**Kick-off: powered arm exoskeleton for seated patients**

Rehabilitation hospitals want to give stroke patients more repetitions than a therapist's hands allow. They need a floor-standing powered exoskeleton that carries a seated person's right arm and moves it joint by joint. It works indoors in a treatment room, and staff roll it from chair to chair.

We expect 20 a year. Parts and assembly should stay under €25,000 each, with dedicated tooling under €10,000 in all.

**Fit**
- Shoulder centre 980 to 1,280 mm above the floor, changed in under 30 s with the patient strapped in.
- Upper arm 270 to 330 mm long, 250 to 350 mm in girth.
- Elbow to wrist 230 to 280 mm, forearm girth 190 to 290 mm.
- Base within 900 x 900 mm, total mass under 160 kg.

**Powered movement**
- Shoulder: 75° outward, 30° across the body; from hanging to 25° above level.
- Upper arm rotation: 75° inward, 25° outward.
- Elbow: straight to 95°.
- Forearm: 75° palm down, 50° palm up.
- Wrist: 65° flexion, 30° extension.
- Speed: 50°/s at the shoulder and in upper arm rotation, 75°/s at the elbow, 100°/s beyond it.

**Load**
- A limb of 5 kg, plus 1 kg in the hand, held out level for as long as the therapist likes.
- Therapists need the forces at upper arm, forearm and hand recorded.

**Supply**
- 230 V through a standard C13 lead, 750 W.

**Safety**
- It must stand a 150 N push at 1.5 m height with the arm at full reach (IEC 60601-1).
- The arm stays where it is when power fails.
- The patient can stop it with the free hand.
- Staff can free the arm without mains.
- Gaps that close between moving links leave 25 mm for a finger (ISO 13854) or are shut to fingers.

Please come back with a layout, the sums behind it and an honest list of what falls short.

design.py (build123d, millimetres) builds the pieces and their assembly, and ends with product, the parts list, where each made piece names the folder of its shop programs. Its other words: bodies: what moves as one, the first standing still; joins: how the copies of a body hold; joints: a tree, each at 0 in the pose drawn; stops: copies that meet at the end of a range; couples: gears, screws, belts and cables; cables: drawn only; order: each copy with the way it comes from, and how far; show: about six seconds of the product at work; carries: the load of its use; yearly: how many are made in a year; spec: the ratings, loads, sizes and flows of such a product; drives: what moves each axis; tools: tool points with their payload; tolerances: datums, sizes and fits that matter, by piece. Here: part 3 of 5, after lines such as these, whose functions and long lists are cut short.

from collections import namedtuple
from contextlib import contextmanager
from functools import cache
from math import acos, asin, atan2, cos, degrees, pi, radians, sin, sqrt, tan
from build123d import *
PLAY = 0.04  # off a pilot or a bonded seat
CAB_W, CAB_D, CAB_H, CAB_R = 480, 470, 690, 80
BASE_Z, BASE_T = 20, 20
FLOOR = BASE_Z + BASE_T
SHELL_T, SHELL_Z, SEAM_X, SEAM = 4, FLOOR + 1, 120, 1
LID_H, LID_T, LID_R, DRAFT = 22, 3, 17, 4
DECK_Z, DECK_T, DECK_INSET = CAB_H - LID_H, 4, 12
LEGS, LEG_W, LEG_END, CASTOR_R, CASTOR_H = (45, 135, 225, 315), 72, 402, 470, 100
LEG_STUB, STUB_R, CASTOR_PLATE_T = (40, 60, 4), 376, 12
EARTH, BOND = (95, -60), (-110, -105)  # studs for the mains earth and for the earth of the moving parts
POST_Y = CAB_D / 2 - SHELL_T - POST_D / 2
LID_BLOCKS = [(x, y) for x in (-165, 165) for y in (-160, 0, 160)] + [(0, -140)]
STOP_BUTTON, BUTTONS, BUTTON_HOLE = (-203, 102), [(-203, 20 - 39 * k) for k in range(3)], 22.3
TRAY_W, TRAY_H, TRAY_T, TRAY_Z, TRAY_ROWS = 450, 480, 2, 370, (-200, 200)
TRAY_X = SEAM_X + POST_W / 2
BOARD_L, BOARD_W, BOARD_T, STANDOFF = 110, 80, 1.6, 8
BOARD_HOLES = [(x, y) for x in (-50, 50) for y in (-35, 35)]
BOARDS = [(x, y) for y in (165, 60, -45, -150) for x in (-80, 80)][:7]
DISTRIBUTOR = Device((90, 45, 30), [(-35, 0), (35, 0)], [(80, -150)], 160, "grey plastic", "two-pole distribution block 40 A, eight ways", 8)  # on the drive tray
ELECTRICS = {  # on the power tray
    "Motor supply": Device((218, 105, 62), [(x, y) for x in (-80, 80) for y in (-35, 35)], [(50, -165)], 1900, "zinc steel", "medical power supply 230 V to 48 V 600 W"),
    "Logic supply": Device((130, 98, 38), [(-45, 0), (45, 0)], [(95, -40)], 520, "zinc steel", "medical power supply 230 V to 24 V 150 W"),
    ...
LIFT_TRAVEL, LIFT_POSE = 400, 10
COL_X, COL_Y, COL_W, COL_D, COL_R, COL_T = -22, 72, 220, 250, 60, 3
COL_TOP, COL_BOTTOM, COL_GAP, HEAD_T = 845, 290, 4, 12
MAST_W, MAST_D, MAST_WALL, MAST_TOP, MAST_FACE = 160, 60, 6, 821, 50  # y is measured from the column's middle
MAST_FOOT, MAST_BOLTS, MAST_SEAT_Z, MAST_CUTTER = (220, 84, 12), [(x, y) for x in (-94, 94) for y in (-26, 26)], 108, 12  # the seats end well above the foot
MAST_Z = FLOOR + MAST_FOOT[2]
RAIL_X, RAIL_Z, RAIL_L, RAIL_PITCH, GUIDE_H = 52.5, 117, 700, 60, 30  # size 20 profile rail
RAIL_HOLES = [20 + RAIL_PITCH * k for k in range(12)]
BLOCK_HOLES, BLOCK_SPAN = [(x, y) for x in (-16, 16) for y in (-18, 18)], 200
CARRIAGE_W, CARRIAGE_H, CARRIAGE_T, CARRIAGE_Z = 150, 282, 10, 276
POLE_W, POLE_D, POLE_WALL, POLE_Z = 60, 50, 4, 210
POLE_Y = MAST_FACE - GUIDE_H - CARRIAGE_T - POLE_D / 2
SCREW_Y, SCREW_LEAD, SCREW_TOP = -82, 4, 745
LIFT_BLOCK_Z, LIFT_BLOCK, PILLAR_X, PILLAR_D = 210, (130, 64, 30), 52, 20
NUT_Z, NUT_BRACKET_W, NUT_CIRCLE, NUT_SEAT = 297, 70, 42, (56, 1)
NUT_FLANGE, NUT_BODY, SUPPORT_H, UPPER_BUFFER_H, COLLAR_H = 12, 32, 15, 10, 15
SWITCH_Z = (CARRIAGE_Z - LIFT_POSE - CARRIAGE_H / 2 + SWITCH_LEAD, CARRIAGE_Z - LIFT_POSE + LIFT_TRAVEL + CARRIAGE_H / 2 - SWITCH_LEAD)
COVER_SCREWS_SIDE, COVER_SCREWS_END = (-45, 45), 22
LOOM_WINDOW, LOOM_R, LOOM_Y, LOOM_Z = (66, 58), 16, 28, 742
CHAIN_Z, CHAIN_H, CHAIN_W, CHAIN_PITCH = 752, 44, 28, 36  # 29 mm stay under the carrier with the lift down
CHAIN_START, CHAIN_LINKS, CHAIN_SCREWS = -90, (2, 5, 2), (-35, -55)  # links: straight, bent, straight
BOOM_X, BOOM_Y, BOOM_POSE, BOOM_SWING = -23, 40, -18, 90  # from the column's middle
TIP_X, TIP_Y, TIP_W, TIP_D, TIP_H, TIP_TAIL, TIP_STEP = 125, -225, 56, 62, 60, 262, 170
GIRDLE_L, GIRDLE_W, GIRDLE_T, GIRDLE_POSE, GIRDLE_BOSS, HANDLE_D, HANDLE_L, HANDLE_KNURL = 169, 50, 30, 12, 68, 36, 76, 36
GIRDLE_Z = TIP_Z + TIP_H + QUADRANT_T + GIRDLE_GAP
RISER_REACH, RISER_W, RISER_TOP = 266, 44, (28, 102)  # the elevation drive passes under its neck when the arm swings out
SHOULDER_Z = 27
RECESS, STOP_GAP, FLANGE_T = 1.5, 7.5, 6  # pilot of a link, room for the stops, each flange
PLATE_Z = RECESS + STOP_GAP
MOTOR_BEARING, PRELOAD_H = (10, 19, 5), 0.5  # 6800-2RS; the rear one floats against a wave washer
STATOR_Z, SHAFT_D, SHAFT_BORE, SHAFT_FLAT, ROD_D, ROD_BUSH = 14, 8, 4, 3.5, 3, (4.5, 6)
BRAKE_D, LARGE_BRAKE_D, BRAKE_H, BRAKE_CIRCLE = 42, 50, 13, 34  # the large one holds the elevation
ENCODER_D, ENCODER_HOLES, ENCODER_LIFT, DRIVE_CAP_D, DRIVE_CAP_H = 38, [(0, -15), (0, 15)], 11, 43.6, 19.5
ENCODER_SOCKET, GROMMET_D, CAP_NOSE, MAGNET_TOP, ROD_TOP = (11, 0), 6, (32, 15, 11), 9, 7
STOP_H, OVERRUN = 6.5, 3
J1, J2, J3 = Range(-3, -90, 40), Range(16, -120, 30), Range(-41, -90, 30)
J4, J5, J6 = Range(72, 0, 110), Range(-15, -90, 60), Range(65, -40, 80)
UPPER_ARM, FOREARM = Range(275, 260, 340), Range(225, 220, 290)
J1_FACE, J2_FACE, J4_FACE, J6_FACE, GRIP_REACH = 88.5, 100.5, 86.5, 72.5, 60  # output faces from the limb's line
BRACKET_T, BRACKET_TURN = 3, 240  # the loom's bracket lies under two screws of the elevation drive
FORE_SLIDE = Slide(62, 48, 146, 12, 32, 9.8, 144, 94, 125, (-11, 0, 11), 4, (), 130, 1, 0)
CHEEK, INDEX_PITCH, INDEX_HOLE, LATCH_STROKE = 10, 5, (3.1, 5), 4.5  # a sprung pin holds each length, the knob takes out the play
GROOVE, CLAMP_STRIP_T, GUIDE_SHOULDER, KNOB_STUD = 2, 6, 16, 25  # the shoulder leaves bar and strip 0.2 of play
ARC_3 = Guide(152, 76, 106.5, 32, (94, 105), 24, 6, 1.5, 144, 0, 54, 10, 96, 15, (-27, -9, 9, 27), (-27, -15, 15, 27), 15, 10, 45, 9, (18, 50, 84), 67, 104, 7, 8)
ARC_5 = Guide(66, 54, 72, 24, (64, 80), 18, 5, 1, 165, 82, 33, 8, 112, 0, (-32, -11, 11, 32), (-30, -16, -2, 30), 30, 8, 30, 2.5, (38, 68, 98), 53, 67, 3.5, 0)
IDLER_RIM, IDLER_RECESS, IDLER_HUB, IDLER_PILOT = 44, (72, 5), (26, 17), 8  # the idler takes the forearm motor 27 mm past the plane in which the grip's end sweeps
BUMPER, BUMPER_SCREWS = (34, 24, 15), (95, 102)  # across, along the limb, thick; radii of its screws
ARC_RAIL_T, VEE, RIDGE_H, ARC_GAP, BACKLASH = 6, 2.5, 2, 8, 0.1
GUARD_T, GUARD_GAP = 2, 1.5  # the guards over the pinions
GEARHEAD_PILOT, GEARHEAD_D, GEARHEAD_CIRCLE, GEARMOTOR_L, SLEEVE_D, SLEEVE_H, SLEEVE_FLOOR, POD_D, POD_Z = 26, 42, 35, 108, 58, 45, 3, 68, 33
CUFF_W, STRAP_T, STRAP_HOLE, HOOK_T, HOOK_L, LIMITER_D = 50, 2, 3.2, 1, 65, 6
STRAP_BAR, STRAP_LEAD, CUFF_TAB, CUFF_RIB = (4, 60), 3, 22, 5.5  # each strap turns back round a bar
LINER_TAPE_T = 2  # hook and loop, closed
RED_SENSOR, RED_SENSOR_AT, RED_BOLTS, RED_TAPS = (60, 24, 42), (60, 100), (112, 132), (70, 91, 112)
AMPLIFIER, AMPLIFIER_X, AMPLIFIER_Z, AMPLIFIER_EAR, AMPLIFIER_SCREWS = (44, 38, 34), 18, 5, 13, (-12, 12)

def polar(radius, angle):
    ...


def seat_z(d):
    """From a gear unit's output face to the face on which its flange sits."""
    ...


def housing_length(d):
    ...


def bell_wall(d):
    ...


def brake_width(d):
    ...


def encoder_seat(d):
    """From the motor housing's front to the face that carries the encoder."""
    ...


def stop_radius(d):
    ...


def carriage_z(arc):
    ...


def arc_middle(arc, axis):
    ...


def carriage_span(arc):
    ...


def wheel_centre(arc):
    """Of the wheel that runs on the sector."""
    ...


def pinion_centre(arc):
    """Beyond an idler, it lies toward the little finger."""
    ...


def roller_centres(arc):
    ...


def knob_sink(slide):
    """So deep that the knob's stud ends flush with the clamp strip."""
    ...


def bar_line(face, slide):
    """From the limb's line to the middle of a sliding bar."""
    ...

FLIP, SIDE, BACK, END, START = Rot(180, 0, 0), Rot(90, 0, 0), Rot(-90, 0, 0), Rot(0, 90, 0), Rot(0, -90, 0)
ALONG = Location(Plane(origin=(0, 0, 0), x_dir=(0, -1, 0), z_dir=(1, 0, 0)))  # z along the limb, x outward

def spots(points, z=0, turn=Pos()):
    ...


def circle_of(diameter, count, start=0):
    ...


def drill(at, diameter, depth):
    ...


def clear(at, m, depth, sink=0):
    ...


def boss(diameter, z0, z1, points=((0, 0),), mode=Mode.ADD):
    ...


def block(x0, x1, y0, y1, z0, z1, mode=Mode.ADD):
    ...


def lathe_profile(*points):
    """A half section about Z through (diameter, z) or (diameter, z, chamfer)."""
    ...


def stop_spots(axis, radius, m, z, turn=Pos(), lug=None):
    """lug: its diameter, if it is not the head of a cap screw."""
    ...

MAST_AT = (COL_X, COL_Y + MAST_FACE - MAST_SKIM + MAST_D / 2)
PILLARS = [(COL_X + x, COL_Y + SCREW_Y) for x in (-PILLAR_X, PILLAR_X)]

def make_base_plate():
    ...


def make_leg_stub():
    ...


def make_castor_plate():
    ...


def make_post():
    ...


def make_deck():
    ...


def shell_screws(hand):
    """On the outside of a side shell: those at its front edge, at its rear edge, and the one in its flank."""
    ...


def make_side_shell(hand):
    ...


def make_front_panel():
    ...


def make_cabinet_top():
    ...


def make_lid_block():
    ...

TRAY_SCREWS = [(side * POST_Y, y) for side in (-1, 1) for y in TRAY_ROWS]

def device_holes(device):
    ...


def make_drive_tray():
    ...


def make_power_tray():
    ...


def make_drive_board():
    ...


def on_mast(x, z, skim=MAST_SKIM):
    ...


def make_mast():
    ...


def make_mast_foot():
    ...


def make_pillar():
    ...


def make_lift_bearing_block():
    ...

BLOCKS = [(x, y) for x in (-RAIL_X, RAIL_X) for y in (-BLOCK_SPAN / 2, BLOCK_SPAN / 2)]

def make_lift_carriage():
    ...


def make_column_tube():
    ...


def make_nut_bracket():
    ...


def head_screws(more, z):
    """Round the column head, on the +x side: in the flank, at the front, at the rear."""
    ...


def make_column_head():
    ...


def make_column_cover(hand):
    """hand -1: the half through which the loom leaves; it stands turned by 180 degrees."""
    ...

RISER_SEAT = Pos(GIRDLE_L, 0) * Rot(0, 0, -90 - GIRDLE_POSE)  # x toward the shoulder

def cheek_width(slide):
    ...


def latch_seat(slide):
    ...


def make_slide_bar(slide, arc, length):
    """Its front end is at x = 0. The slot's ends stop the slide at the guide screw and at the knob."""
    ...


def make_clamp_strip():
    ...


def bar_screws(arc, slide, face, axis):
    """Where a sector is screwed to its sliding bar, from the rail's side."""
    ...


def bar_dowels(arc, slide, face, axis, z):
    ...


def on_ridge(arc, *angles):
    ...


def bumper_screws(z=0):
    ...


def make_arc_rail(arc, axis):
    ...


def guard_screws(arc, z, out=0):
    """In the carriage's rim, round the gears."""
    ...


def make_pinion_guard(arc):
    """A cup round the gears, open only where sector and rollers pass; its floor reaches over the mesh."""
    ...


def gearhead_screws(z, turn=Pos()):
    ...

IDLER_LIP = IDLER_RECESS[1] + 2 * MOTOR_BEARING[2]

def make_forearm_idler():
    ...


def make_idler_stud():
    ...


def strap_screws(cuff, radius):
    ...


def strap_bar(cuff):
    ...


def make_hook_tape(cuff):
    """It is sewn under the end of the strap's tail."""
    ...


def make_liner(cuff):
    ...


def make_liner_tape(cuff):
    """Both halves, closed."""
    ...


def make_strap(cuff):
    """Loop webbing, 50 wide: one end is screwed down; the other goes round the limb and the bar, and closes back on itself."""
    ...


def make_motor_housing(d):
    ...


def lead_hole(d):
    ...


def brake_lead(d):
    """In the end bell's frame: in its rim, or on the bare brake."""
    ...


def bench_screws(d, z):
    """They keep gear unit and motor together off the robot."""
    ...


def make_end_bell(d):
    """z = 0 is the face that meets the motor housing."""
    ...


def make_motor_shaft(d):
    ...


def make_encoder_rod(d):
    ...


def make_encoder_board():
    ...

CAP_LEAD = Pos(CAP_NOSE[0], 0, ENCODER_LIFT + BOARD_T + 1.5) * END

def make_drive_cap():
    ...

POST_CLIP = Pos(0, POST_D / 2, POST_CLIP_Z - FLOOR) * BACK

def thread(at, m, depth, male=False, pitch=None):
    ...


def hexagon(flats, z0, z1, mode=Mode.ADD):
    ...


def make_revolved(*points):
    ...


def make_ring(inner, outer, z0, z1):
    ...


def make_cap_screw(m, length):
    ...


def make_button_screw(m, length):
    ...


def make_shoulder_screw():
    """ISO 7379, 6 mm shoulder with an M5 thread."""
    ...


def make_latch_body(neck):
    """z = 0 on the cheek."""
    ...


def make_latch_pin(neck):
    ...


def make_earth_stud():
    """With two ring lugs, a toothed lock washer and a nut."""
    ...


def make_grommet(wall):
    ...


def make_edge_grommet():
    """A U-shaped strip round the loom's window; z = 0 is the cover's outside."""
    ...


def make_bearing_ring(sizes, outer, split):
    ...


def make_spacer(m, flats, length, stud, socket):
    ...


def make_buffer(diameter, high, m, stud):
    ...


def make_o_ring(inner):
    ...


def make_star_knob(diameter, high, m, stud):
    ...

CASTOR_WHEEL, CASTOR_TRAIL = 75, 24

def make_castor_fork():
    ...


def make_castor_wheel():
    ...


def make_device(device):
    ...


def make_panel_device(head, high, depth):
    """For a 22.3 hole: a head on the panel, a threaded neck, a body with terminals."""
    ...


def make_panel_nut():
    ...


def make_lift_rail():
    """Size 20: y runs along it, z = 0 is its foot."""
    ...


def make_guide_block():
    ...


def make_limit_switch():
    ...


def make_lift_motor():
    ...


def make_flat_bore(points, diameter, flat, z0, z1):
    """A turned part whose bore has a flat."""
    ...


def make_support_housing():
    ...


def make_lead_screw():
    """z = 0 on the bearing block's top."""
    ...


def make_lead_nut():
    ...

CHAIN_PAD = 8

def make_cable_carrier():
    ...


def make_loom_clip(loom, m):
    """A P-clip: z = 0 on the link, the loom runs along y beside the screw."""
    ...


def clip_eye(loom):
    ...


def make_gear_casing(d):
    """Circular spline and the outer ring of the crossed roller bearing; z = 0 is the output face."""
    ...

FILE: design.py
def make_flexspline(d):
    """With its output flange and the inner ring of the crossed roller bearing."""
    back = seat_z(d) + FLANGE_T + 3
    with BuildPart() as p:
        revolve(lathe_profile((0, 0), (d.output - PLAY, 0, 0.3), (d.output - PLAY, 4), (d.output + 5, 4), (d.output + 5, 9), (d.output - PLAY, 9), (d.output - PLAY, 11), (d.cup, 11), (d.cup, back), (d.cup - 1.6, back),
                              (d.cup - 1.6, 12), (ROD_D + PLAY, 12), (ROD_D + PLAY, 4), (0, 4)), Axis.Z)
        drill(spots(circle_of(d.out_circle, 6, 30), 0, FLIP), d.out_screw, 10)
    return p.part


def make_stator(d):
    top = STATOR_Z + d.core
    return make_revolved((d.rotor + 1, STATOR_Z), (d.rotor + 3, STATOR_Z), (d.rotor + 3, STATOR_Z - 2.5), (d.stator - 5, STATOR_Z - 2.5), (d.stator - 5, STATOR_Z), (d.stator - PLAY, STATOR_Z),
                         (d.stator - PLAY, top), (d.stator - 5, top), (d.stator - 5, top + 4), (d.rotor + 3, top + 4), (d.rotor + 3, top), (d.rotor + 1, top))


def make_brake_body(diameter):
    with BuildPart() as p:
        revolve(lathe_profile((14.4, 0), (diameter, 0), (diameter, BRAKE_H), (14.4, BRAKE_H), (14.4, 5.1), (27, 5.1), (27, 1.9), (14.4, 1.9)), Axis.Z)
        clear(spots(circle_of(BRAKE_CIRCLE, 3), BRAKE_H), 3, BRAKE_H, 2)
        drill(spots(ENCODER_HOLES, BRAKE_H), 2.5, 5.5)
    return p.part


def make_roller(arc):
    """z = 0 on the carriage's underside; the stud points up. The hexagon is that of the bush, by which an eccentric one is set against the rail."""
    top, outer = -ARC_GAP, arc.roller - 0.06
    low, root, stud = top - ARC_RAIL_T, outer - 2 * VEE, arc.plate - 1
    with BuildPart() as p:
        revolve(lathe_profile((0, low - 1), (outer, low - 1), (outer, low), (root, low + VEE), (root, top - VEE), (outer, top), (outer, top + 1), (arc.stud, top + 1), (arc.stud, stud, 0.5), (0, stud)), Axis.Z)
        hexagon(2 * arc.stud, top + 1, 0)
    return p.part


def make_bumper(hand):
    """Foam over a switching mat, on a backing plate 2 thick."""
    with BuildPart() as p:
        with BuildSketch(), Locations((ARC_3.rail + 1, -hand * (RIDGE_H + ARC_RAIL_T) / 2)):
            RectangleRounded(*BUMPER[:2], 4)
        extrude(amount=BUMPER[2])
        fillet(p.edges().group_by(Axis.Z)[-1], 3)
        clear(bumper_screws(BUMPER[2]), 3, BUMPER[2], BUMPER[2] - 2)
    return p.part


GEARMOTOR_SHAFT = carriage_z(ARC_5) + ARC_5.plate + SLEEVE_FLOOR


def make_gearmotor():
    with BuildPart() as p:
        revolve(lathe_profile((12.1, -7), (GEARHEAD_PILOT - PLAY, -7), (GEARHEAD_PILOT - PLAY, 0), (GEARHEAD_D, 0), (GEARHEAD_D, GEARMOTOR_L, 1.2), (0, GEARMOTOR_L), (0, 8), (16.1, 8), (16.1, 2), (12.1, 2)), Axis.Z)
        drill(gearhead_screws(0, FLIP), 4, 8)
    return p.part


def make_gearmotor_shaft():
    with BuildPart() as p:
        revolve(lathe_profile((0, -GEARMOTOR_SHAFT), (SHAFT_D - 0.02, -GEARMOTOR_SHAFT, 0.5), (SHAFT_D - 0.02, -7), (12, -7), (12, 2.05), (16, 2.05), (16, 7.95), (0, 7.95)), Axis.Z)
        block(SHAFT_FLAT, SHAFT_D, -SHAFT_D, SHAFT_D, -GEARMOTOR_SHAFT, -14, Mode.SUBTRACT)
    return p.part


def make_round_sensor(diameter, high, upper, lower):
    """upper, lower: (holes, thread) in each face; z = 0 is the face on the link."""
    with BuildPart() as p:
        revolve(lathe_profile((0, -high), (diameter, -high, 0.5), (diameter, -high / 2 - 0.5), (diameter - 3, -high / 2 - 0.5), (diameter - 3, -high / 2 + 0.5), (diameter, -high / 2 + 0.5), (diameter, 0, 0.5), (0, 0)), Axis.Z)
        drill(spots(upper[0]), upper[1], 7)
        drill(spots(lower[0], -high, FLIP), lower[1], 9 if len(lower[0]) > 1 else 11.5)
    return p.part


AMPLIFIER_IN, AMPLIFIER_OUT = [Pos(AMPLIFIER[0] / 2, y, 22) * END for y in (-2, 8)], [Pos(-AMPLIFIER[0] / 2, 11, z) * START for z in (10, 24)]


def make_amplifier():
    length, width, height = AMPLIFIER
    with BuildPart() as p:
        with BuildSketch():
            RectangleRounded(length, width, 4)
        extrude(amount=height)
        chamfer(p.edges().group_by(Axis.Z)[-1], 2)
        clear(spots([(x, -AMPLIFIER_EAR) for x in AMPLIFIER_SCREWS], height), 4, height, height - 4)
        drill(AMPLIFIER_IN + AMPLIFIER_OUT, 5, 3)
    return p.part


def make_connector(diameter, length):
    half = [(0, 0), (diameter - 4, 0), (diameter, 8), (diameter, length / 2 - 1), (diameter - 2, length / 2 - 1)]
    return make_revolved(*half, *[(d, length - z) for d, z in reversed(half)])


def make_diamond_pin(d, length, land=0.8):
    """Its head bears on two lands along x, and so leaves 0.08 either way for the distance to the round dowel."""
    with BuildPart() as p:
        revolve(lathe_profile((0, -length / 2), (d, -length / 2, 0.1 * d), (d, 0), (d - PLAY / 2, 0), (d - PLAY / 2, length / 2, 0.1 * d), (0, length / 2)), Axis.Z)
        with BuildSketch():
            Circle(d)
            RegularPolygon((d + land) / 2 - 0.05, 4, mode=Mode.SUBTRACT)
        extrude(amount=length, mode=Mode.SUBTRACT)
    return p.part


def make_cable_tag():
    with BuildPart() as p:
        boss(4.6, -5, 5)
        block(0, 22, -0.4, 0.4, -5, 5)
        boss(3.4, -5, 5, mode=Mode.SUBTRACT)
    return p.part


def make_spare_plug():
    return make_revolved((0, 0), (5, 0), (9, 8), (9, 22, 1), (0, 22))


RED_TOP = FORE_SLIDE.width / 2 + RED_SENSOR[1]
RED_SCREWS = [Pos(J4_FACE + RECESS - 5, RED_TOP, z) * BACK for z in RED_BOLTS]
RED_THREADS = [Pos(x, RED_TOP - RED_SENSOR[1] / 2, RED_SENSOR_AT[1]) * FLIP for x in RED_TAPS]


def make_red_sensor():
    x, z = RED_SENSOR_AT
    with BuildPart() as p:
        block(x, x + RED_SENSOR[0], FORE_SLIDE.width / 2, RED_TOP, z, z + RED_SENSOR[2])
        chamfer(p.edges().group_by(Axis.Y)[-1] + p.edges().filter_by(Axis.Y), 3)
        clear(RED_SCREWS, 4, RED_SENSOR[1], 7)
        drill(RED_THREADS, 4, 9)
    return p.part


COLUMN = Pos(COL_X, COL_Y)
BOOM = COLUMN * Pos(BOOM_X, BOOM_Y, COL_TOP) * Rot(0, 0, BOOM_POSE)
TIP = BOOM * Pos(TIP_X, TIP_Y)
GIRDLE = TIP * Pos(0, 0, GIRDLE_Z) * Rot(0, 0, GIRDLE_POSE)
RISER = GIRDLE * RISER_SEAT * Pos(0, 0, GIRDLE_T) * SIDE
SHOULDER = GIRDLE * RISER_SEAT * Pos(RISER_REACH, 0, SHOULDER_Z)  # J1, J2 and J3 meet here; x runs along the limb
SWING = SHOULDER * Rot(0, 0, J1.pose)
UPPER = SWING * Rot(0, -J2.pose, 0)
ELBOW = UPPER * Rot(J3.pose, 0, 0) * Pos(UPPER_ARM.pose, 0, 0)
FORE = ELBOW * Rot(0, -J4.pose, 0)
WRIST = FORE * Rot(J5.pose, 0, 0) * Pos(FOREARM.pose, 0, 0)
HAND = WRIST * Rot(0, 0, J6.pose)
GUIDE_3 = UPPER * Pos(UPPER_ARM.pose - ARC_3.back, 0, 0) * ALONG
GUIDE_5 = FORE * Pos(FOREARM.pose - ARC_5.back, 0, 0) * ALONG

# ---------------------------------------------------------------- the list of pieces, and the order in which they go together
PIECES, SHAPES, PLACES, BODIES, JOINS, STEPS = {}, {}, {}, {"cabinet": []}, [], [[]]
JOINTS, COUPLES, DRIVES, STOPS, LEADS = [], [], [], [], {}
ALU, HARD_ALU, STEEL, ALLOY, STAINLESS = "aluminium 6061-T6", "aluminium 7075-T6", "mild steel S235", "alloy steel 42CrMo4", "stainless steel 303"
WHITE, FRAME_PAINT, ANODISED, PALE, DARK = "#ece9dc paint", "dark grey paint", "aluminium", "#dedbd0 paint", "#34322f plastic"
UP, DOWN = (0, 0, 1), (0, 0, -1)


def made(name, material, finish, builder, *sizes, **more):
    PIECES[name] = {"folder": name.lower().replace(" ", "_"), "material": material, "finish": finish, **more}
    SHAPES[name] = builder, sizes
    return name


def bought(name, kind, builder, *sizes, **more):
    PIECES[name] = {"bought": kind, **more}
    SHAPES[name] = builder, sizes
    return name


def cap_screw(m, length):
    return bought(f"Cap screw M{m}x{length}, thread lock", f"ISO4762 M{m}x{length}", make_cap_screw, m, length)


def button_screw(m, length, locked=False):
    """Those that pass through ABS go in dry."""
    return bought(f"Button screw M{m}x{length}" + ", thread lock" * locked, f"ISO7380 M{m}x{length}", make_button_screw, m, length)


def point(at, *local):
    return [round(v, 3) for v in (at * Pos(*(local or (0, 0, 0)))).position]


def way(at, local=UP):
    return [round(v, 6) for v in (at * Pos(*local)).position - at.position]


def place(piece, body, at):
    PLACES.setdefault(piece, []).append(at)
    BODIES.setdefault(body, []).append(f"{piece}-{len(PLACES[piece])}")
    return BODIES[body][-1]


def step(names, at, travel, side=UP):
    STEPS[-1].append({"put": names, "from": way(at, side), "travel": travel})
    return names


def fit(piece, body, at, travel=40, side=UP):
    """One copy, brought in from that side of its own frame."""
    return step([place(piece, body, at)], at, travel, side)[0]


def fit_all(piece, body, frame, places, travel=30, side=UP):
    return step([place(piece, body, frame * at) for at in places], frame * places[0], travel, side)


def sunk(places, depth):
    return [at * Pos(0, 0, -depth) for at in places]


def join(first, second, how):
    JOINS.append([first, second, how])


@contextmanager
def bench(name, at, travel, side=UP, **more):
    """What is fitted inside is built aside, and then brought in as one."""
    STEPS.append([])
    yield
    group = {"group": name, "steps": STEPS.pop()}
    STEPS[-1] += [group, {"put": ["@" + name], **({} if "path" in more else {"from": way(at, side), "travel": travel}), **more}]


def hinge(name, on, moves, at, limits=None, **more):
    JOINTS.append({"name": name, "type": "hinge", "on": on, "moves": moves, "at": point(at), "axis": way(at), **({"range": limits} if limits else {}), **more})


def slide(name, on, moves, at, limits, **more):
    JOINTS.append({"name": name, "type": "slide", "on": on, "moves": moves, "at": point(at), "axis": way(at), "range": limits, **more})


def travel_of(axis):
    return [axis.low - axis.pose, axis.high - axis.pose]


def stops(joint, limits, low, high):
    STOPS.extend({"joint": joint, "at": at, "between": pair} for at, pair in zip(limits, (low, high)))


def fit_bearing(name, kind, sizes, split, inner_body, outer_body, at, travel=40, side=UP, grams=None):
    """Returns the inner and the outer ring."""
    more = lambda share: {"material": "steel", "finish": "steel", "grams": round(grams * share)} if grams else {}
    rings = [bought(f"{name} {ring} ring", kind, make_bearing_ring, sizes, ring == "outer", split, **more(share)) for ring, share in (("inner", 0.4), ("outer", 0.6))]
    return step([place(rings[0], inner_body, at), place(rings[1], outer_body, at)], at, travel, side)


def fit_dowels(d, length, host, body, frame, places, held="press"):
    """Pressed or bonded into their host; places: their middles."""
    pin = bought(f"Dowel {d}x{length}", f"ISO2338 {d}x{length}", make_revolved, (0, 0), (d, 0, 0.1 * d), (d, length, 0.1 * d), (0, length))
    JOINS.extend([copy, host, held] for copy in fit_all(pin, body, frame, sunk(places, length / 2), length))


def fit_clip(loom, body, at, turn, m=4, length=8):
    frame = at * Rot(0, 0, turn)
    fit(bought(f"Loom clip {loom} M{m}", f"cushioned P-clip {loom} mm", make_loom_clip, loom, m, material="nylon", finish="black plastic", grams=5), body, frame, 20)
    fit(button_screw(m, length, locked=True), body, frame * Pos(0, 0, 2), 20)
    return frame * clip_eye(loom)


def fit_raised_clip(loom, body, at, turn, name="Clip spacer", high=30):
    fit(bought(name, f"hexagon spacer M6x{high}, male and female", make_spacer, 6, 10, high, 8, 12, material="steel", finish="zinc steel", grams=2 * high // 3, threads=[thread(Pos(), 6, 8, True), thread(Pos(0, 0, high), 6, 12)]), body, at, 20)
    return fit_clip(loom, body, at * Pos(0, 0, high), turn, 6, 10)


def fit_grommet(host, body, at, wall=0):
    """In a thin wall its lip snaps behind; in a motor housing it is pushed into the long hole."""
    name, kind = (f"Grommet {wall}", f"rubber grommet 6 x 4 for a {wall} mm wall") if wall else ("Cable bush", "push-in rubber cable bush 6 x 4")
    join(fit(bought(name, kind, make_grommet, wall, material="rubber", finish="black rubber", grams=0.3), body, at, 10), host, "snap" if wall else "press")


def fit_device(name, device, tray):
    unit = bought(name, device.kind, make_device, device, material="steel", finish=device.finish, grams=device.grams, threads=[thread(s, 4, 8) for s in spots(device.holes, 0, FLIP)])
    fit_all(unit, "cabinet", tray, spots(device.places, TRAY_T))
    fit_all(button_screw(4, 8, locked=True), "cabinet", tray, spots(device_holes(device), 0, FLIP))


def fit_panel_device(name, kind, sizes, finish, grams, at, panel, builder=make_panel_device, threads=()):
    fit(bought(name, kind, builder, *sizes, material="plastic", finish=finish, grams=grams, threads=[thread(Pos(), 22, 14, True, 1), *threads]), "cabinet", at, 60)
    fit(bought("Panel nut", "panel nut M22x1", make_panel_nut, material="brass", finish="nickel", grams=6, threads=[thread(Pos(0, 0, 4), 22, 4, False, 1)]), "cabinet", at * Pos(0, 0, -panel) * FLIP, 60)


def fit_encoder(body, at):
    """Board and cap on the rear of a drive."""
    spacer = bought("Encoder spacer", f"hexagon spacer M2.5x{ENCODER_LIFT}, male and female", make_spacer, 2.5, 4.5, ENCODER_LIFT, 4, 6, material="brass", finish="brass", grams=1,
                    threads=[thread(Pos(), 2.5, 4, True), thread(Pos(0, 0, ENCODER_LIFT), 2.5, 6)])
    fit_all(spacer, body, at, spots(ENCODER_HOLES))
    fit(made("Encoder board", "FR4", "green", make_encoder_board), body, at * Pos(0, 0, ENCODER_LIFT))
    fit_grommet(fit(made("Drive cap", "PA12", DARK, make_drive_cap), body, at), body, at * CAP_LEAD, 1.5)
    fit_all(cap_screw(2.5, 10), body, at, spots(ENCODER_HOLES, DRIVE_CAP_H - 2.5))

def fit_drive(joint, d, ratio, mount, output, body, out_body, leads, geared=None, bracket=None):
    """A strain wave drive, built on the bench and screwed to its plate. mount and output stand on its output face; leads: the side on which its cables leave, between two screws."""
    rotor_body, n = f"{joint} rotor", d.size
    front = mount * Pos(0, 0, seat_z(d) + FLANGE_T) * Rot(0, 0, leads)
    bell_at = front * Pos(0, 0, housing_length(d))
    encoder_at = front * Pos(0, 0, encoder_seat(d))
    motor, gear = f"frameless brushless motor {d.stator} mm, 48 V {d.watts} W, ten poles, with a thermistor in its winding", f"strain wave gear unit size {n}, {ratio}:1, with crossed roller bearing"
    with bench(f"{joint} drive", mount, 60):
        housing = fit(made(f"Motor housing {n}", ALU, ANODISED, make_motor_housing, d), body, front)
        stator = fit(bought(f"Stator {n}", motor, make_stator, d, material="steel", finish="copper", grams=d.grams[3]), body, front, 50)
        with bench(f"{joint} motor shaft", front, 60):
            shaft = fit(made(f"Motor shaft {n}", STAINLESS, "steel", make_motor_shaft, d), rotor_body, front)
            rotor = fit(bought(f"Rotor {n}", motor, make_ring, 12, d.rotor, STATOR_Z, STATOR_Z + d.core, material="steel", finish="blackened steel", grams=d.grams[4]), rotor_body, front, 60)
            near = fit_bearing("Motor bearing", "BEARING 6800", MOTOR_BEARING, 12.9, rotor_body, body, front * Pos(0, 0, 6), 30, DOWN)
            far = fit_bearing("Motor bearing", "BEARING 6800", MOTOR_BEARING, 12.9, rotor_body, body, bell_at * Pos(0, 0, -2), 40)
            seal = bought("Rod bush", "polymer sleeve bearing 3 x 4.5 x 6", make_ring, ROD_D + PLAY, ROD_BUSH[0] + PLAY, -4, ROD_BUSH[1] - 4, material="acetal", finish="black plastic", grams=0.1)
            join(fit(seal, rotor_body, front, 10, DOWN), shaft, "press")  # it steadies the encoder rod, and keeps the gear's grease out of the hollow shaft
        washer = bought("Preload washer", "wave spring washer for a 19 mm bearing, 1.5 high when free", make_ring, 15.6, 18.6, 3, 3 + PRELOAD_H, material="steel", finish="blackened steel", grams=0.2)
        fit(washer, body, bell_at, 30)
        bell = fit(made(f"End bell {n}", ALU, ANODISED, make_end_bell, d), body, bell_at, 40)
        fit_all(cap_screw(3, 25 if d.rim else 10), body, bell_at, spots(circle_of(d.bell_circle, 3, 60), bell_wall(d) + (BRAKE_H + 2 if d.rim else -3.2)))
        fit_grommet(housing, body, front * lead_hole(d))
        for pair in ((stator, housing, "glue"), (rotor, shaft, "glue"), (near[0], shaft, "press"), (far[0], shaft, "press"), (near[1], housing, "press")):
            join(*pair)
        brake_at, large = bell_at * Pos(0, 0, bell_wall(d)), brake_width(d) > BRAKE_D
        brake, kind, grams = ("Large brake", "spring-applied brake 24 V 8 W, 1.1 N m", 120) if large else ("Brake", "spring-applied brake 24 V 5 W, 0.7 N m", 85)
        coil = bought(f"{brake} coil", kind, make_brake_body, brake_width(d), material="steel", finish="zinc steel", grams=grams, threads=[thread(s, 2.5, 5.5) for s in spots(ENCODER_HOLES, BRAKE_H)])
        disc = bought(f"{brake} disc", kind, make_flat_bore, [(0, 0.5), (14, 0.5), (14, 2), (26.6, 2), (26.6, 5), (14, 5), (14, 9), (0, 9)], SHAFT_D + PLAY, SHAFT_FLAT + PLAY / 2, 0, 10, material="steel", finish="blackened steel", grams=12)
        join(step([place(coil, body, brake_at), place(disc, rotor_body, brake_at)], brake_at, 30)[1], shaft, "glue")
        fit_all(cap_screw(3, 16), body, brake_at, spots(circle_of(BRAKE_CIRCLE, 3), BRAKE_H - 2))
        if d.rim:
            fit_grommet(bell, body, bell_at * brake_lead(d))
        fit(bought(f"O-ring {d.spigot}", f"ORING {d.spigot}x1.5", make_o_ring, d.spigot), body, front * Pos(0, 0, 0.95), 20, DOWN)
        casing = bought(f"Circular spline {n}", gear, make_gear_casing, d, material="steel", finish="steel", grams=d.grams[0], threads=[thread(s, 3, FLANGE_T) for s in bench_screws(d, seat_z(d) + FLANGE_T)])
        cup = bought(f"Flexspline {n}", gear, make_flexspline, d, material="steel", finish="steel", grams=d.grams[1], threads=[thread(s, d.out_screw, 10) for s in spots(circle_of(d.out_circle, 6, 30), 0, FLIP)])
        wave = bought(f"Wave generator {n}", gear, make_flat_bore, [(0, -4), (d.cup - 1.7, -4), (d.cup - 1.7, 3), (0, 3)], SHAFT_D + PLAY, SHAFT_FLAT + PLAY / 2, -4, 3, material="steel", finish="steel", grams=d.grams[2])
        _, cup, wave = step([place(casing, body, mount * Rot(0, 0, leads)), place(cup, out_body, output), place(wave, rotor_body, front)], mount, 30, DOWN)
        join(wave, shaft, "glue")  # the flat drives it, retaining compound keeps it on
        fit_all(cap_screw(3, 10), body, front, bench_screws(d, FLANGE_T))
        # The ring's ten poles cancel on the axis, where the output's sensor reads 80 mT from its own magnet; the motor's sensor reads 60 mT.
        hub = [(0, 0.5), (14, 0.5), (14, MAGNET_TOP - 4), (19, MAGNET_TOP - 4), (19, MAGNET_TOP), (10, MAGNET_TOP), (10, 3.5), (0, 3.5)]
        ring = bought("Motor magnet", "ten-pole ring magnet 19 x 10 x 3 on an aluminium hub", make_flat_bore, hub, SHAFT_D + PLAY, SHAFT_FLAT + PLAY, 0, 3.5, material="neodymium", finish="nickel", grams=7)
        join(fit(ring, rotor_body, encoder_at, 20), shaft, "glue")
        rod = fit(made(f"Encoder rod {n}", STAINLESS, "steel", make_encoder_rod, d), out_body, output, 110)
        holder = [(ROD_D + PLAY, ROD_TOP - 3), (7, ROD_TOP - 3), (7, MAGNET_TOP), (0, MAGNET_TOP), (0, ROD_TOP), (ROD_D + PLAY, ROD_TOP)]
        magnet = bought("Output magnet", "diametric SmCo magnet 6 x 2 in a brass holder for a 3 mm shaft", make_revolved, *holder, material="brass", finish="brass", grams=1.5)
        join(rod, cup, "glue")
        join(fit(magnet, out_body, encoder_at, 20), rod, "glue")
        fit_encoder(body, encoder_at)
    if bracket:
        fit(bracket, body, front * Rot(0, 0, BRACKET_TURN) * Pos(0, 0, FLANGE_T), 20, (1, 0, 0))
    seats = [Pos(*polar(d.circle / 2, a), FLANGE_T + (BRACKET_T if bracket and abs(a - BRACKET_TURN) == 30 else 0)) for a in range(30, 360, 60)]
    fit_all(cap_screw(d.screw, 25 if d.screw == 5 else 20), body, front, seats, 40)
    hinge(rotor_body, body, rotor_body, front)
    COUPLES.append({"follows": rotor_body, "drive": geared or joint, "ratio": -ratio, "between": [wave, cup], "unit": True})
    LEADS[joint] = {"motor": (front * lead_hole(d), (d.body - d.stator) / 2 + 2.5), "brake": (bell_at * brake_lead(d), (d.body - brake_width(d)) / 2 * d.rim),
                    "encoder": (encoder_at * CAP_LEAD, CAP_NOSE[0] - ENCODER_SOCKET[0])}
    return [stator, rotor]


def fit_stops(body, frame, axis, radius, m, z, turn=Pos(), lug=None):
    stud = round(1.3 * m)
    stop = bought(f"Padded stop M{m}", f"steel stop with a urethane sleeve, on a stud M{m}", make_buffer, 2 * m, STOP_H, m, stud, material="steel", finish="black rubber", grams=round(m ** 3 / 30), threads=[thread(Pos(), m, stud, True)])
    fit_all(stop, body, frame, stop_spots(axis, radius, m, z, turn, lug), 15)


def fit_drive_stops(body, mount, axis, d):
    fit_stops(body, mount, axis, stop_radius(d), d.stop, PLATE_Z, FLIP)


def fit_output_link(piece, d, thick, body, output, groove=0):
    """A link with its lug, screwed to a drive's output flange."""
    at = output * Pos(0, 0, RECESS - thick)
    with bench(f"{piece} with its lug", at, 30, DOWN):
        link = fit(piece, body, at)
        fit(cap_screw(d.stop, 2 * d.stop - 2), body, at * Pos(*polar(stop_radius(d), d.lug), thick), 15)
    fit_all(cap_screw(d.out_screw, 12 if d.out_screw > 4 else 10), body, at, spots(circle_of(d.out_circle, 6, 30), d.out_screw + 0.2 + groove, FLIP), 25)
    return link, at


def powered(joint, on, moves, at, axis, by, rated, peak, speed):
    """The controller keeps the arm 25 mm off the cabinet, the shoulder's drives and its own links, and the arcs' ends as far off the wearer's trunk and head.
    It reads lift, boom and girdle; the two lengths, the chest's width and depth and the arm's girth are entered with the patient's data."""
    hinge(joint, on, moves, at, travel_of(axis))
    DRIVES.append({"joint": joint, "by": by, "rated": rated, "peak": peak, "speed": speed, "brake": True})


def fit_slide_clamp(joint, slider, link_body, bar_body, link_at, bar, length):
    """A strip under the bar hangs on a shoulder screw, and is drawn up by a knob from the link's outer side."""
    strip_at = link_at * Pos(slider.guide, 0, GROOVE - slider.bar_t - CLAMP_STRIP_T)
    strip = fit(made("Clamp strip", STEEL, "zinc steel", make_clamp_strip), link_body, strip_at, 12, DOWN)
    guide = fit(bought("Guide screw, thread lock", f"shoulder screw ISO 7379 6x{GUIDE_SHOULDER} M5", make_shoulder_screw, material="steel", finish="blackened steel", grams=7, threads=[thread(Pos(0, 0, -GUIDE_SHOULDER), 5, 9.5, True)]),
                link_body, link_at * Pos(slider.guide, 0, GROOVE - GUIDE_SHOULDER) * FLIP, 27)
    knob_at, stud = link_at * Pos(slider.knob, 0, slider.thick - knob_sink(slider)), KNOB_STUD + slider.spacer
    if slider.spacer:  # it lifts the knob past the drive's flange, where fingers pass round it
        fit(bought("Knob spacer", f"spacer sleeve 6.4 x 14 x {slider.spacer}", make_ring, 6.4, 14, 0, slider.spacer, material="aluminium", finish=ANODISED, grams=10), link_body, knob_at, 10)
    knob = fit(bought(f"Clamp knob M6x{stud}", f"star knob 28 with stud M6x{stud}", make_star_knob, 28, 20, 6, stud, material="plastic", finish="#6d6c68 plastic", grams=13 + stud // 5, threads=[thread(Pos(), 6, stud, True)]),
               link_body, knob_at * Pos(0, 0, slider.spacer), stud + 7)
    latch, latch_at, neck = f"{joint} latch", link_at * latch_seat(slider), cheek_width(slider)
    kind = f"spring indexing plunger M6x{neck}, pin 3"
    plunger = step([place(bought(f"Plunger body {neck}, thread lock", kind, make_latch_body, neck, material="steel", finish="steel", grams=7, threads=[thread(Pos(), 6, neck - 0.3, True)]), link_body, latch_at),
                    place(bought(f"Plunger pin {neck}", kind, make_latch_pin, neck, material="steel", finish="black plastic", grams=4), latch, latch_at)], latch_at, 20)
    slide(latch, link_body, latch, latch_at, [0, LATCH_STROKE], holds_by=plunger)
    stops(latch, (0, LATCH_STROKE), plunger, plunger)
    slide(joint, link_body, bar_body, link_at * END, travel_of(length), holds_by=[strip, bar], after={latch: LATCH_STROKE})
    stops(joint, travel_of(length), [knob, bar], [guide, bar])


def fit_arc(name, arc, slider, face, axis, length, body, guide, *sector_shape):
    """The sliding bar with its toothed sector and its rail."""
    sector_at = guide * Rot(0, 0, arc_middle(arc, axis))
    bar_at = guide * Pos(bar_line(face, slider) - slider.bar_t / 2, 0, 0) * Location(Plane(origin=(0, 0, 0), x_dir=(0, 0, 1), z_dir=(1, 0, 0)))
    bar = fit(made(f"{name} bar", ALU, ANODISED, make_slide_bar, slider, arc, length), body, bar_at)
    if slider.dowels:
        fit_dowels(3, 10, bar, body, sector_at, bar_dowels(arc, slider, face, axis, 0))
    sector = fit(made(f"{name} sector", HARD_ALU, ANODISED, *sector_shape), body, sector_at)
    fit_all(cap_screw(slider.screw, 12), body, sector_at, sunk(bar_screws(arc, slider, face, axis), RIDGE_H + slider.screw + 0.2))
    rail_at = sector_at * Pos(0, 0, arc.face + RIDGE_H)
    first, second = spots(on_ridge(arc, arc.dowel))
    fit_dowels(4, 10, sector, body, rail_at, [first])
    join(fit(bought("Diamond pin", "ground diamond locating pin 4 x 10, shank m6, head f7", make_diamond_pin, 4, 10, material="steel", finish="steel", grams=1), body, rail_at * second, 10), sector, "press")
    fit(made(f"{name} rail", "stainless steel 420", "steel", make_arc_rail, arc, axis), body, rail_at)
    fit_all(cap_screw(4, arc.face + 2), body, sector_at, spots(on_ridge(arc, *arc.screws), 4.2, FLIP), 20)
    return bar, sector, rail_at


def fit_rollers(arc, body, at):
    """The outer four, whose screws lie clear of the sector, are set against the rail before the gears go on."""
    for bush, centres in zip(("Concentric", "Eccentric"), roller_centres(arc)):
        roller = bought(f"{bush} roller {arc.roller}", f"sealed double-row V-groove roller {arc.roller} x 8 on its {bush.lower()} bush, with screw M{arc.stud}", make_roller, arc, material="steel", finish="steel", grams=round(arc.roller ** 2 / 22),
                        threads=[thread(Pos(0, 0, arc.plate - 1), arc.stud, arc.plate - 1, True)])
        fit_all(roller, body, at, spots(centres), 20, DOWN)


def fit_guard(name, arc, body, at, loom=0):
    """With a loom, the first screw also holds its clip."""
    fit(made(f"{name} guard", "PA12", "#b9b8b4 plastic", make_pinion_guard, arc), body, at, 45, DOWN)
    first, second = (at * seat for seat in guard_screws(arc, carriage_z(arc), GUARD_T))
    fit(button_screw(3, 8), body, second, 12)
    return fit_clip(loom, body, first, -90, 3, 10) if loom else fit(button_screw(3, 8), body, first, 12)


def rolled_on(guide, arc, axis):
    """A carriage runs onto the end of its rail."""
    return {"turn": {"at": point(guide), "axis": way(guide), "angle": arc_middle(arc, axis) + arc.half - carriage_span(arc)[0] + 6 - axis.pose}}


def meshed(turn, teeth, toward, mate):
    """How a wheel of mate teeth is turned, if it lies in that direction from one that is turned so."""
    return toward + 180 - (180 - (toward - turn) * teeth) % 360 / mate


def gear_frames(arc, axis, guide):
    """The places of the wheels, from the sector outward."""
    carriage = guide * Rot(0, 0, axis.pose)
    turn = meshed(arc_middle(arc, axis) - axis.pose, arc.teeth, arc.offset, arc.idler or arc.pinion)
    first = carriage * Pos(*wheel_centre(arc)) * Rot(0, 0, turn)
    return [first, carriage * Pos(*pinion_centre(arc)) * Rot(0, 0, meshed(turn, arc.idler, 90, arc.pinion))] if arc.idler else [first]


def fit_idler(at):
    washer, screw = bought("Idler washer", "large washer ISO 7093 M4", make_ring, 4.3, 12, 0, 1, material="steel", finish="zinc steel", grams=1), button_screw(4, 10, locked=True)

    def screwed(end):
        fit(washer, "wrist", end, 15)
        fit(screw, "wrist", end * Pos(0, 0, 1), 20)

    with bench("forearm idler", at, 40, DOWN):
        wheel = fit(made("Forearm idler", ALLOY, "blackened steel", make_forearm_idler), "forearm idler", at)
        rings = [fit_bearing("Idler bearing", "BEARING 6800", MOTOR_BEARING, 12.9, "wrist", "forearm idler", at * Pos(0, 0, IDLER_LIP - k * MOTOR_BEARING[2]), 25, DOWN) for k in (1, 2)]
        stud = fit(made("Idler stud", STAINLESS, "steel", make_idler_stud), "wrist", at, 25)
        for inner, outer in rings:
            JOINS.extend([[inner, stud, "press"], [outer, wheel, "press"]])
        screwed(at * Pos(0, 0, IDLER_RECESS[1]) * FLIP)
    screwed(at * Pos(0, 0, carriage_z(ARC_5) + ARC_5.plate))
    return wheel


def fit_cuff(name, cuff, finish, builder, screws, grip, body, at, side):
    with bench(name + " cuff", at, 25, side):
        shell = fit(made(name + " cuff", "PA12", finish, builder), body, at)
        limiter = bought(f"Compression limiter {grip}", f"knurled brass sleeve 4.3 x {LIMITER_D} x {grip}", make_ring, 4.3, LIMITER_D + PLAY, -grip, 0, material="brass", finish="brass", grams=1)
        JOINS.extend([sleeve, shell, "press"] for sleeve in fit_all(limiter, body, at, screws, grip + 6, DOWN))
        for seat in strap_screws(cuff, cuff.radius - 0.1):
            join(fit(bought("Insert", "INSERT M3x4", make_ring, 3, 4, -4, 0), body, at * seat, 10), shell, "press")  # set with heat
        fit_dowels(*STRAP_BAR, shell, body, at, [Pos(strap_bar(cuff))], "glue")
        strap = place(made(name + " strap", "fabric", "black fabric", make_strap, cuff), body, at)
        hooks = place(bought(name + " hook tape", "sew-on hook tape, 50 wide", make_hook_tape, cuff, material="fabric", finish="black fabric", grams=2), body, at)
        STEPS[-1] += [{"put": [band], "in_place": "wound"} for band in (strap, hooks)]
        join(hooks, strap, "sew")
        fit_all(bought("Strap washer", "large washer ISO 7093 M3", make_ring, 3.2, 9, 0, 0.8, material="steel", finish="blackened steel", grams=0.3), body, at, strap_screws(cuff, cuff.radius + STRAP_T), 15)
        fit_all(button_screw(3, 6), body, at, strap_screws(cuff, cuff.radius + STRAP_T + 0.8), 15)
    fit_all(cap_screw(4, grip + 8), body, at, screws, max(30, grip + 10))
    inward = (*polar(-1, sum(cuff.shell) / 2), 0)
    tape = fit(bought(name + " liner tape", f"self-adhesive hook-and-loop tape, 50 wide, {LINER_TAPE_T} thick when closed", make_liner_tape, cuff, material="fabric", finish="black fabric", grams=5), body, at, 12, inward)
    join(tape, shell, "glue")
    join(fit(made(name + " liner", "foam", DARK, make_liner, cuff), body, at, 12, inward), tape, "glue")  # in a polyurethane skin; it comes off with the tape's loop half


# The welded frame, on its castors.
MAST = Pos(*MAST_AT, MAST_Z)
LIFT_SCREW = COLUMN * Pos(0, SCREW_Y, LIFT_BLOCK_Z + LIFT_BLOCK[2])
base = fit(made("Base plate", STEEL, FRAME_PAINT, make_base_plate), "cabinet", Pos(0, 0, BASE_Z))
stubs = fit_all(made("Leg stub", STEEL, FRAME_PAINT, make_leg_stub), "cabinet", Pos(), [Rot(0, 0, a) * Pos(STUB_R, 0, FLOOR) for a in LEGS])
castor_plates = fit_all(made("Castor plate", STEEL, FRAME_PAINT, make_castor_plate), "cabinet", Pos(), [Rot(0, 0, a) * Pos(CASTOR_R, 0, CASTOR_H) for a in LEGS])
JOINS += [[plate, stub, "weld"] for plate, stub in zip(castor_plates, stubs)]
posts = fit_all(made("Post", STEEL, FRAME_PAINT, make_post), "cabinet", Pos(), [Rot(0, 0, a) * Pos(x, -POST_Y, FLOOR) for a in (0, 180) for x in (-SEAM_X, SEAM_X)])
deck = fit(made("Deck", STEEL, FRAME_PAINT, make_deck), "cabinet", Pos(0, 0, DECK_Z), 200)
JOINS += [[upright, base, "weld"] for upright in stubs + posts] + [[post, deck, "weld"] for post in posts]  # MIG fillet welds
for angle in LEGS:
    castor_at, castor = Rot(0, 0, angle) * Pos(CASTOR_R, 0, CASTOR_H), "braked swivel castor 75 mm, 80 kg, stem M12"
    step([place(bought("Castor fork", castor, make_castor_fork, material="steel", finish="zinc steel", grams=430, threads=[thread(Pos(0, 0, CASTOR_PLATE_T), 12, CASTOR_PLATE_T, True)]), "cabinet", castor_at),
          place(bought("Castor wheel", castor, make_castor_wheel, material="polyurethane", finish="grey plastic", grams=130), "cabinet", castor_at * Pos(CASTOR_TRAIL, 0, CASTOR_WHEEL / 2 - CASTOR_H) * SIDE)], castor_at, 30, DOWN)
fit_all(bought("Earth stud", "earth stud M6 with ring lugs, toothed lock washer and nut", make_earth_stud, material="brass", finish="nickel", grams=14, threads=[thread(Pos(), 6, 10, True)]), "cabinet", Pos(), spots([EARTH, BOND], FLOOR))
CLIP_0 = fit_clip(26, "cabinet", Pos(-SEAM_X, -POST_Y, FLOOR) * POST_CLIP, 0)

# The lift. The mast is machined with its foot welded on, takes its rails on the bench, and is bolted down parallel to the screw.
with bench("mast", MAST, 700, path=[[0, 0, 2], [0, COL_Y - MAST_AT[1], 0], [0, 0, 700]]):  # down through the middle of the deck's opening, then back
    foot = fit(made("Mast foot", STEEL, FRAME_PAINT, make_mast_foot), "cabinet", Pos(*MAST_AT, FLOOR))
    join(fit(made("Mast", STEEL, FRAME_PAINT, make_mast), "cabinet", MAST), foot, "weld")
    lift_rail = bought("Lift rail", "profile rail size 20, 700 long", make_lift_rail, material="steel", finish="steel", grams=1540)
    for x in (-RAIL_X, RAIL_X):
        fit(lift_rail, "cabinet", MAST * on_mast(x, RAIL_Z), 25)
    fit_all(cap_screw(5, 16), "cabinet", MAST, [on_mast(x, RAIL_Z + z) * Pos(0, 0, 9) for x in (-RAIL_X, RAIL_X) for z in RAIL_HOLES])
    fit_all(bought("Limit switch", "inductive limit switch 24 V", make_limit_switch, material="plastic", finish="black plastic", grams=25), "cabinet", MAST, [on_mast(0, z, 0) for z in SWITCH_Z])
    fit_all(cap_screw(4, 10), "cabinet", MAST, [on_mast(x, z, 0) * Pos(0, 0, 6) for x in (-12, 12) for z in SWITCH_Z], 40)
STEPS[-1] += [{"put": [place(cap_screw(10, 30), "cabinet", MAST * Pos(x, y))], "path": [[0, 0, 45], [4 * x, 0, 0]]} for x, y in MAST_BOLTS]
fit_all(made("Pillar", STEEL, "zinc steel", make_pillar), "cabinet", Pos(), spots(PILLARS, FLOOR))
fit_all(button_screw(8, 35, locked=True), "cabinet", Pos(), spots(PILLARS, BASE_Z, FLIP), 40)
with bench("lift drive", LIFT_SCREW, 700):
    MOTOR_AT, gearmotor, support, screw_set = LIFT_SCREW * Pos(0, 0, -LIFT_BLOCK[2]), "brushless servo motor 48 V 150 W with 10:1 gearhead, 4 N m, hollow output, holding brake 24 V and multi-turn absolute encoder", "screw support unit FK15 with two 7002 bearings", "lead screw Tr20x4 with bronze nut"
    fit(made("Lift bearing block", ALU, ANODISED, make_lift_bearing_block), "cabinet", MOTOR_AT)
    lift_motor = step([place(bought("Lift motor", gearmotor, make_lift_motor, material="steel", finish="black paint", grams=2200, threads=[thread(s, 5, 12) for s in spots(circle_of(70, 4, 45))]), "cabinet", MOTOR_AT),
                       place(bought("Lift motor output", gearmotor, make_flat_bore, [(0, -32.9), (22, -32.9), (22, 3), (0, 3)], 12, 5, -29, 3, material="steel", finish="steel", grams=80), "lift screw", MOTOR_AT)], MOTOR_AT, 20, DOWN)
    fit_all(cap_screw(5, 25), "cabinet", LIFT_SCREW, spots(circle_of(70, 4, 45), -13), 45)
    thrust = step([place(bought("Screw support", support, make_support_housing, material="steel", finish="blackened steel", grams=330), "cabinet", LIFT_SCREW),
                   place(bought("Screw support sleeve", support, make_revolved, (15, -22), (24, -22), (24, -10.95), (30, -10.95), (30, 6.95), (24, 6.95), (24, 16), (15, 16), material="steel", finish="steel", grams=70), "lift screw", LIFT_SCREW)], LIFT_SCREW, 40)
    fit_all(cap_screw(5, 16), "cabinet", LIFT_SCREW, spots(circle_of(50, 4), 9))
    NUT_AT = COLUMN * Pos(0, SCREW_Y, NUT_Z)
    ring = bought("Lower buffer", "urethane buffer ring", make_ring, 26, 41, SUPPORT_H, NUT_Z - LIFT_POSE - NUT_FLANGE - LIFT_BLOCK_Z - LIFT_BLOCK[2], material="rubber", finish="black rubber", grams=19)
    lower_buffer = fit(ring, "cabinet", LIFT_SCREW)
    join(lower_buffer, thrust[0], "glue")
    lead_screw, lead_nut = step([place(bought("Lead screw", screw_set, make_lead_screw, material="steel", finish="steel", grams=1100), "lift screw", LIFT_SCREW),
                                 place(bought("Lead nut", screw_set, make_lead_nut, material="bronze", finish="bronze", grams=320, threads=[thread(s, 5, 12) for s in spots(circle_of(NUT_CIRCLE, 4, 45))]), "column", NUT_AT)], LIFT_SCREW, 90)
    JOINS += [[lead_screw, thrust[1], "press"], [lead_screw, lift_motor[1], "press"]]  # close sliding fits: the support's own locknut holds the screw, and its flat drives it
fit_all(cap_screw(8, 30), "cabinet", LIFT_SCREW, spots([(-PILLAR_X, 0), (PILLAR_X, 0)], -12), 45)
with bench("moving column", COLUMN, 750):
    CARRIAGE_AT = COLUMN * Pos(0, MAST_FACE - GUIDE_H, CARRIAGE_Z) * SIDE
    tube = fit(made("Column tube", STEEL, FRAME_PAINT, make_column_tube), "column", COLUMN * Pos(0, POLE_Y, POLE_Z))
    carriage = fit(made("Lift carriage", STEEL, FRAME_PAINT, make_lift_carriage), "column", CARRIAGE_AT, 30, DOWN)
    bracket = fit(made("Nut bracket", STEEL, FRAME_PAINT, make_nut_bracket), "column", NUT_AT, 30, (0, -1, 0))
    head = fit(made("Column head", STEEL, FRAME_PAINT, make_column_head), "column", COLUMN * Pos(0, 0, COL_TOP - HEAD_T))
    JOINS += [[tube, other, "weld"] for other in (carriage, bracket, head)]  # MIG fillet welds
    fit_all(bought("Guide block", "guide block size 20, 17 kN", make_guide_block, material="steel", finish="steel", grams=300, threads=[thread(s, 5, 8) for s in spots(BLOCK_HOLES, GUIDE_H)]), "column", CARRIAGE_AT, spots(BLOCKS, -GUIDE_H), 20, DOWN)
    fit_all(cap_screw(5, 16), "column", CARRIAGE_AT, spots([(x + u, y + v) for x, y in BLOCKS for u, v in BLOCK_HOLES], CARRIAGE_T), 80)
fit_all(cap_screw(5, 20), "column", NUT_AT, spots(circle_of(NUT_CIRCLE, 4, 45), HEAD_T - NUT_SEAT[1]), 45)
TOP_STOP = NUT_AT * Pos(0, 0, LIFT_TRAVEL - LIFT_POSE + NUT_BODY)
upper_buffer = fit(bought("Upper buffer", "urethane buffer ring", make_ring, 20.5, 32, 0, UPPER_BUFFER_H, material="rubber", finish="black rubber", grams=6), "lift screw", TOP_STOP, 30)
collar = fit(bought("Stop collar", "threaded clamp collar Tr20x4", make_ring, 20, 40, UPPER_BUFFER_H, UPPER_BUFFER_H + COLLAR_H, material="steel", finish="blackened steel", grams=105), "lift screw", TOP_STOP, 30)
JOINS += [[collar, lead_screw, "clamp"], [upper_buffer, collar, "glue"]]
LIFT_RANGE = [-LIFT_POSE, LIFT_TRAVEL - LIFT_POSE]
slide("lift", "cabinet", "column", NUT_AT, LIFT_RANGE)
stops("lift", LIFT_RANGE, [lead_nut, lower_buffer], [lead_nut, upper_buffer])
hinge("lift screw", "cabinet", "lift screw", LIFT_SCREW)
COUPLES.append({"follows": "lift screw", "drive": "lift", "ratio": -360 / SCREW_LEAD, "between": [lead_screw, lead_nut], "unit": True})
DRIVES.append({"joint": "lift", "by": lift_motor, "rated": 1000, "peak": 2000, "speed": 20, "brake": True})

# The electrical trays.
DRIVE_TRAY, POWER_TRAY = (Rot(0, 0, a) * Pos(0, -TRAY_X, TRAY_Z) * SIDE for a in (-90, 90))
with bench("drive tray", DRIVE_TRAY, 100):
    tray = fit(made("Drive tray", "aluminium 5052-H32", ANODISED, make_drive_tray), "cabinet", DRIVE_TRAY)
    board_holes = [(x + u, y + v) for x, y in BOARDS for u, v in BOARD_HOLES]
    standoffs = fit_all(bought("Standoff", f"STANDOFF M3x{STANDOFF}", make_ring, 3, 4.2, 0, STANDOFF), "cabinet", DRIVE_TRAY, spots(board_holes), 15, DOWN)
    JOINS += [[standoff, tray, "press"] for standoff in standoffs]
    fit_all(made("Drive board", "FR4", "green", make_drive_board), "cabinet", DRIVE_TRAY, spots(BOARDS, STANDOFF))
    fit_all(button_screw(3, 6), "cabinet", DRIVE_TRAY, spots(board_holes, STANDOFF + BOARD_T))
    fit_device("Distribution block", DISTRIBUTOR, DRIVE_TRAY)
fit_all(button_screw(4, 8, locked=True), "cabinet", DRIVE_TRAY, spots(TRAY_SCREWS, TRAY_T))
with bench("power tray", POWER_TRAY, 100):
    fit(made("Power tray", "aluminium 5052-H32", ANODISED, make_power_tray), "cabinet", POWER_TRAY)
    for name, device in ELECTRICS.items():
        fit_device(name, device, POWER_TRAY)
fit_all(button_screw(4, 8, locked=True), "cabinet", POWER_TRAY, spots(TRAY_SCREWS, TRAY_T))

# The cabinet's skin and the column's.
with bench("cabinet top", Pos(), 260):
    lid = fit(made("Cabinet top", "ABS", WHITE, make_cabinet_top), "cabinet", Pos(0, 0, DECK_Z))
    JOINS += [[b, lid, "glue"] for b in fit_all(made("Lid block", "ABS", "white plastic", make_lid_block), "cabinet", Pos(), spots(LID_BLOCKS, DECK_Z + DECK_T), 30, DOWN)]
    fit_panel_device("Stop button", "emergency stop button 22 mm, two break contacts", (32, 17, 48), "#4a3f38 plastic", 45, Pos(*STOP_BUTTON, CAB_H), LID_T)
    for button in BUTTONS[:2]:
        fit_panel_device("Push button", "flat push button 22 mm, 24 V", (20, 2.6, 36), "#9b988e paint", 25, Pos(*button, CAB_H), LID_T)
    fit_panel_device("Release button", "flat push button 22 mm, 24 V 3 A, linked make and break contacts", (20, 2.6, 36), "#9b988e paint", 30, Pos(*BUTTONS[2], CAB_H), LID_T)
fit_all(button_screw(4, 12), "cabinet", Pos(), spots(LID_BLOCKS, DECK_Z, FLIP), 20)
fit(made("Column cover", "ABS", WHITE, make_column_cover, 1), "column", COLUMN, 600)
with bench("loom side of the column", COLUMN, 600, path=[[1.1 - COL_GAP, 0, 0], [0, 0, 600]]):
    cover = fit(made("Column cover with outlet", "ABS", WHITE, make_column_cover, -1), "column", COLUMN * Rot(0, 0, 180))
    edging = place(bought("Edge grommet", "rubber edge grommet for a 3 mm wall", make_edge_grommet, material="rubber", finish="black rubber", grams=6), "column", COLUMN * Pos(-COL_W / 2, LOOM_Y, LOOM_Z) * Rot(0, 0, -90) * SIDE)
    STEPS[-1].append({"put": [edging], "in_place": "wound"})  # a strip, pushed onto the edge all round
    join(edging, cover, "glue")
    fit(bought("Cable carrier", "cable carrier 28 x 44, 9 links, with steel end bracket", make_cable_carrier, material="nylon", finish="black plastic", grams=260,
               threads=[thread(Pos(-COL_W / 2, y, 0) * END, 5, CHAIN_PAD + 1) for y in CHAIN_SCREWS]), "column", COLUMN * Pos(0, 0, CHAIN_Z), 40, (-1, -1, 0))
    fit_all(button_screw(5, 10), "column", COLUMN, [Pos(COL_T - COL_W / 2, y, CHAIN_Z) * END for y in CHAIN_SCREWS], 20)
for turn in (0, 180):
    for row in head_screws(0, COL_TOP - HEAD_T / 2):
        fit_all(button_screw(4, 10), "column", COLUMN * Rot(0, 0, turn), row, 20)
fit_all(button_screw(4, 10), "column", COLUMN, [Pos(side * COVER_SCREWS_END, -COL_D / 2, NUT_Z + HEAD_T / 2) * SIDE for side in (-1, 1)], 20)
for name, hand, turn in (("Left shell", 1, 0), ("Right shell", -1, 180)):
    shell = place(made(name, "ABS", WHITE, make_side_shell, hand), "cabinet", Rot(0, 0, turn))
    STEPS[-1].append({"put": [shell], "path": [[hand * 70, 0, 0], [0, 0, 90], [hand * 100, 0, 0]]})  # over the legs
    for row in shell_screws(hand):
        fit_all(button_screw(4, 8), "cabinet", Rot(0, 0, turn), row, 20)
FRONT, REAR = (Rot(0, 0, a) * Pos(0, SHELL_T - CAB_D / 2, 0) * SIDE for a in (0, 180))
fit(made("Front panel", "ABS", WHITE, make_front_panel), "cabinet", FRONT, 20)
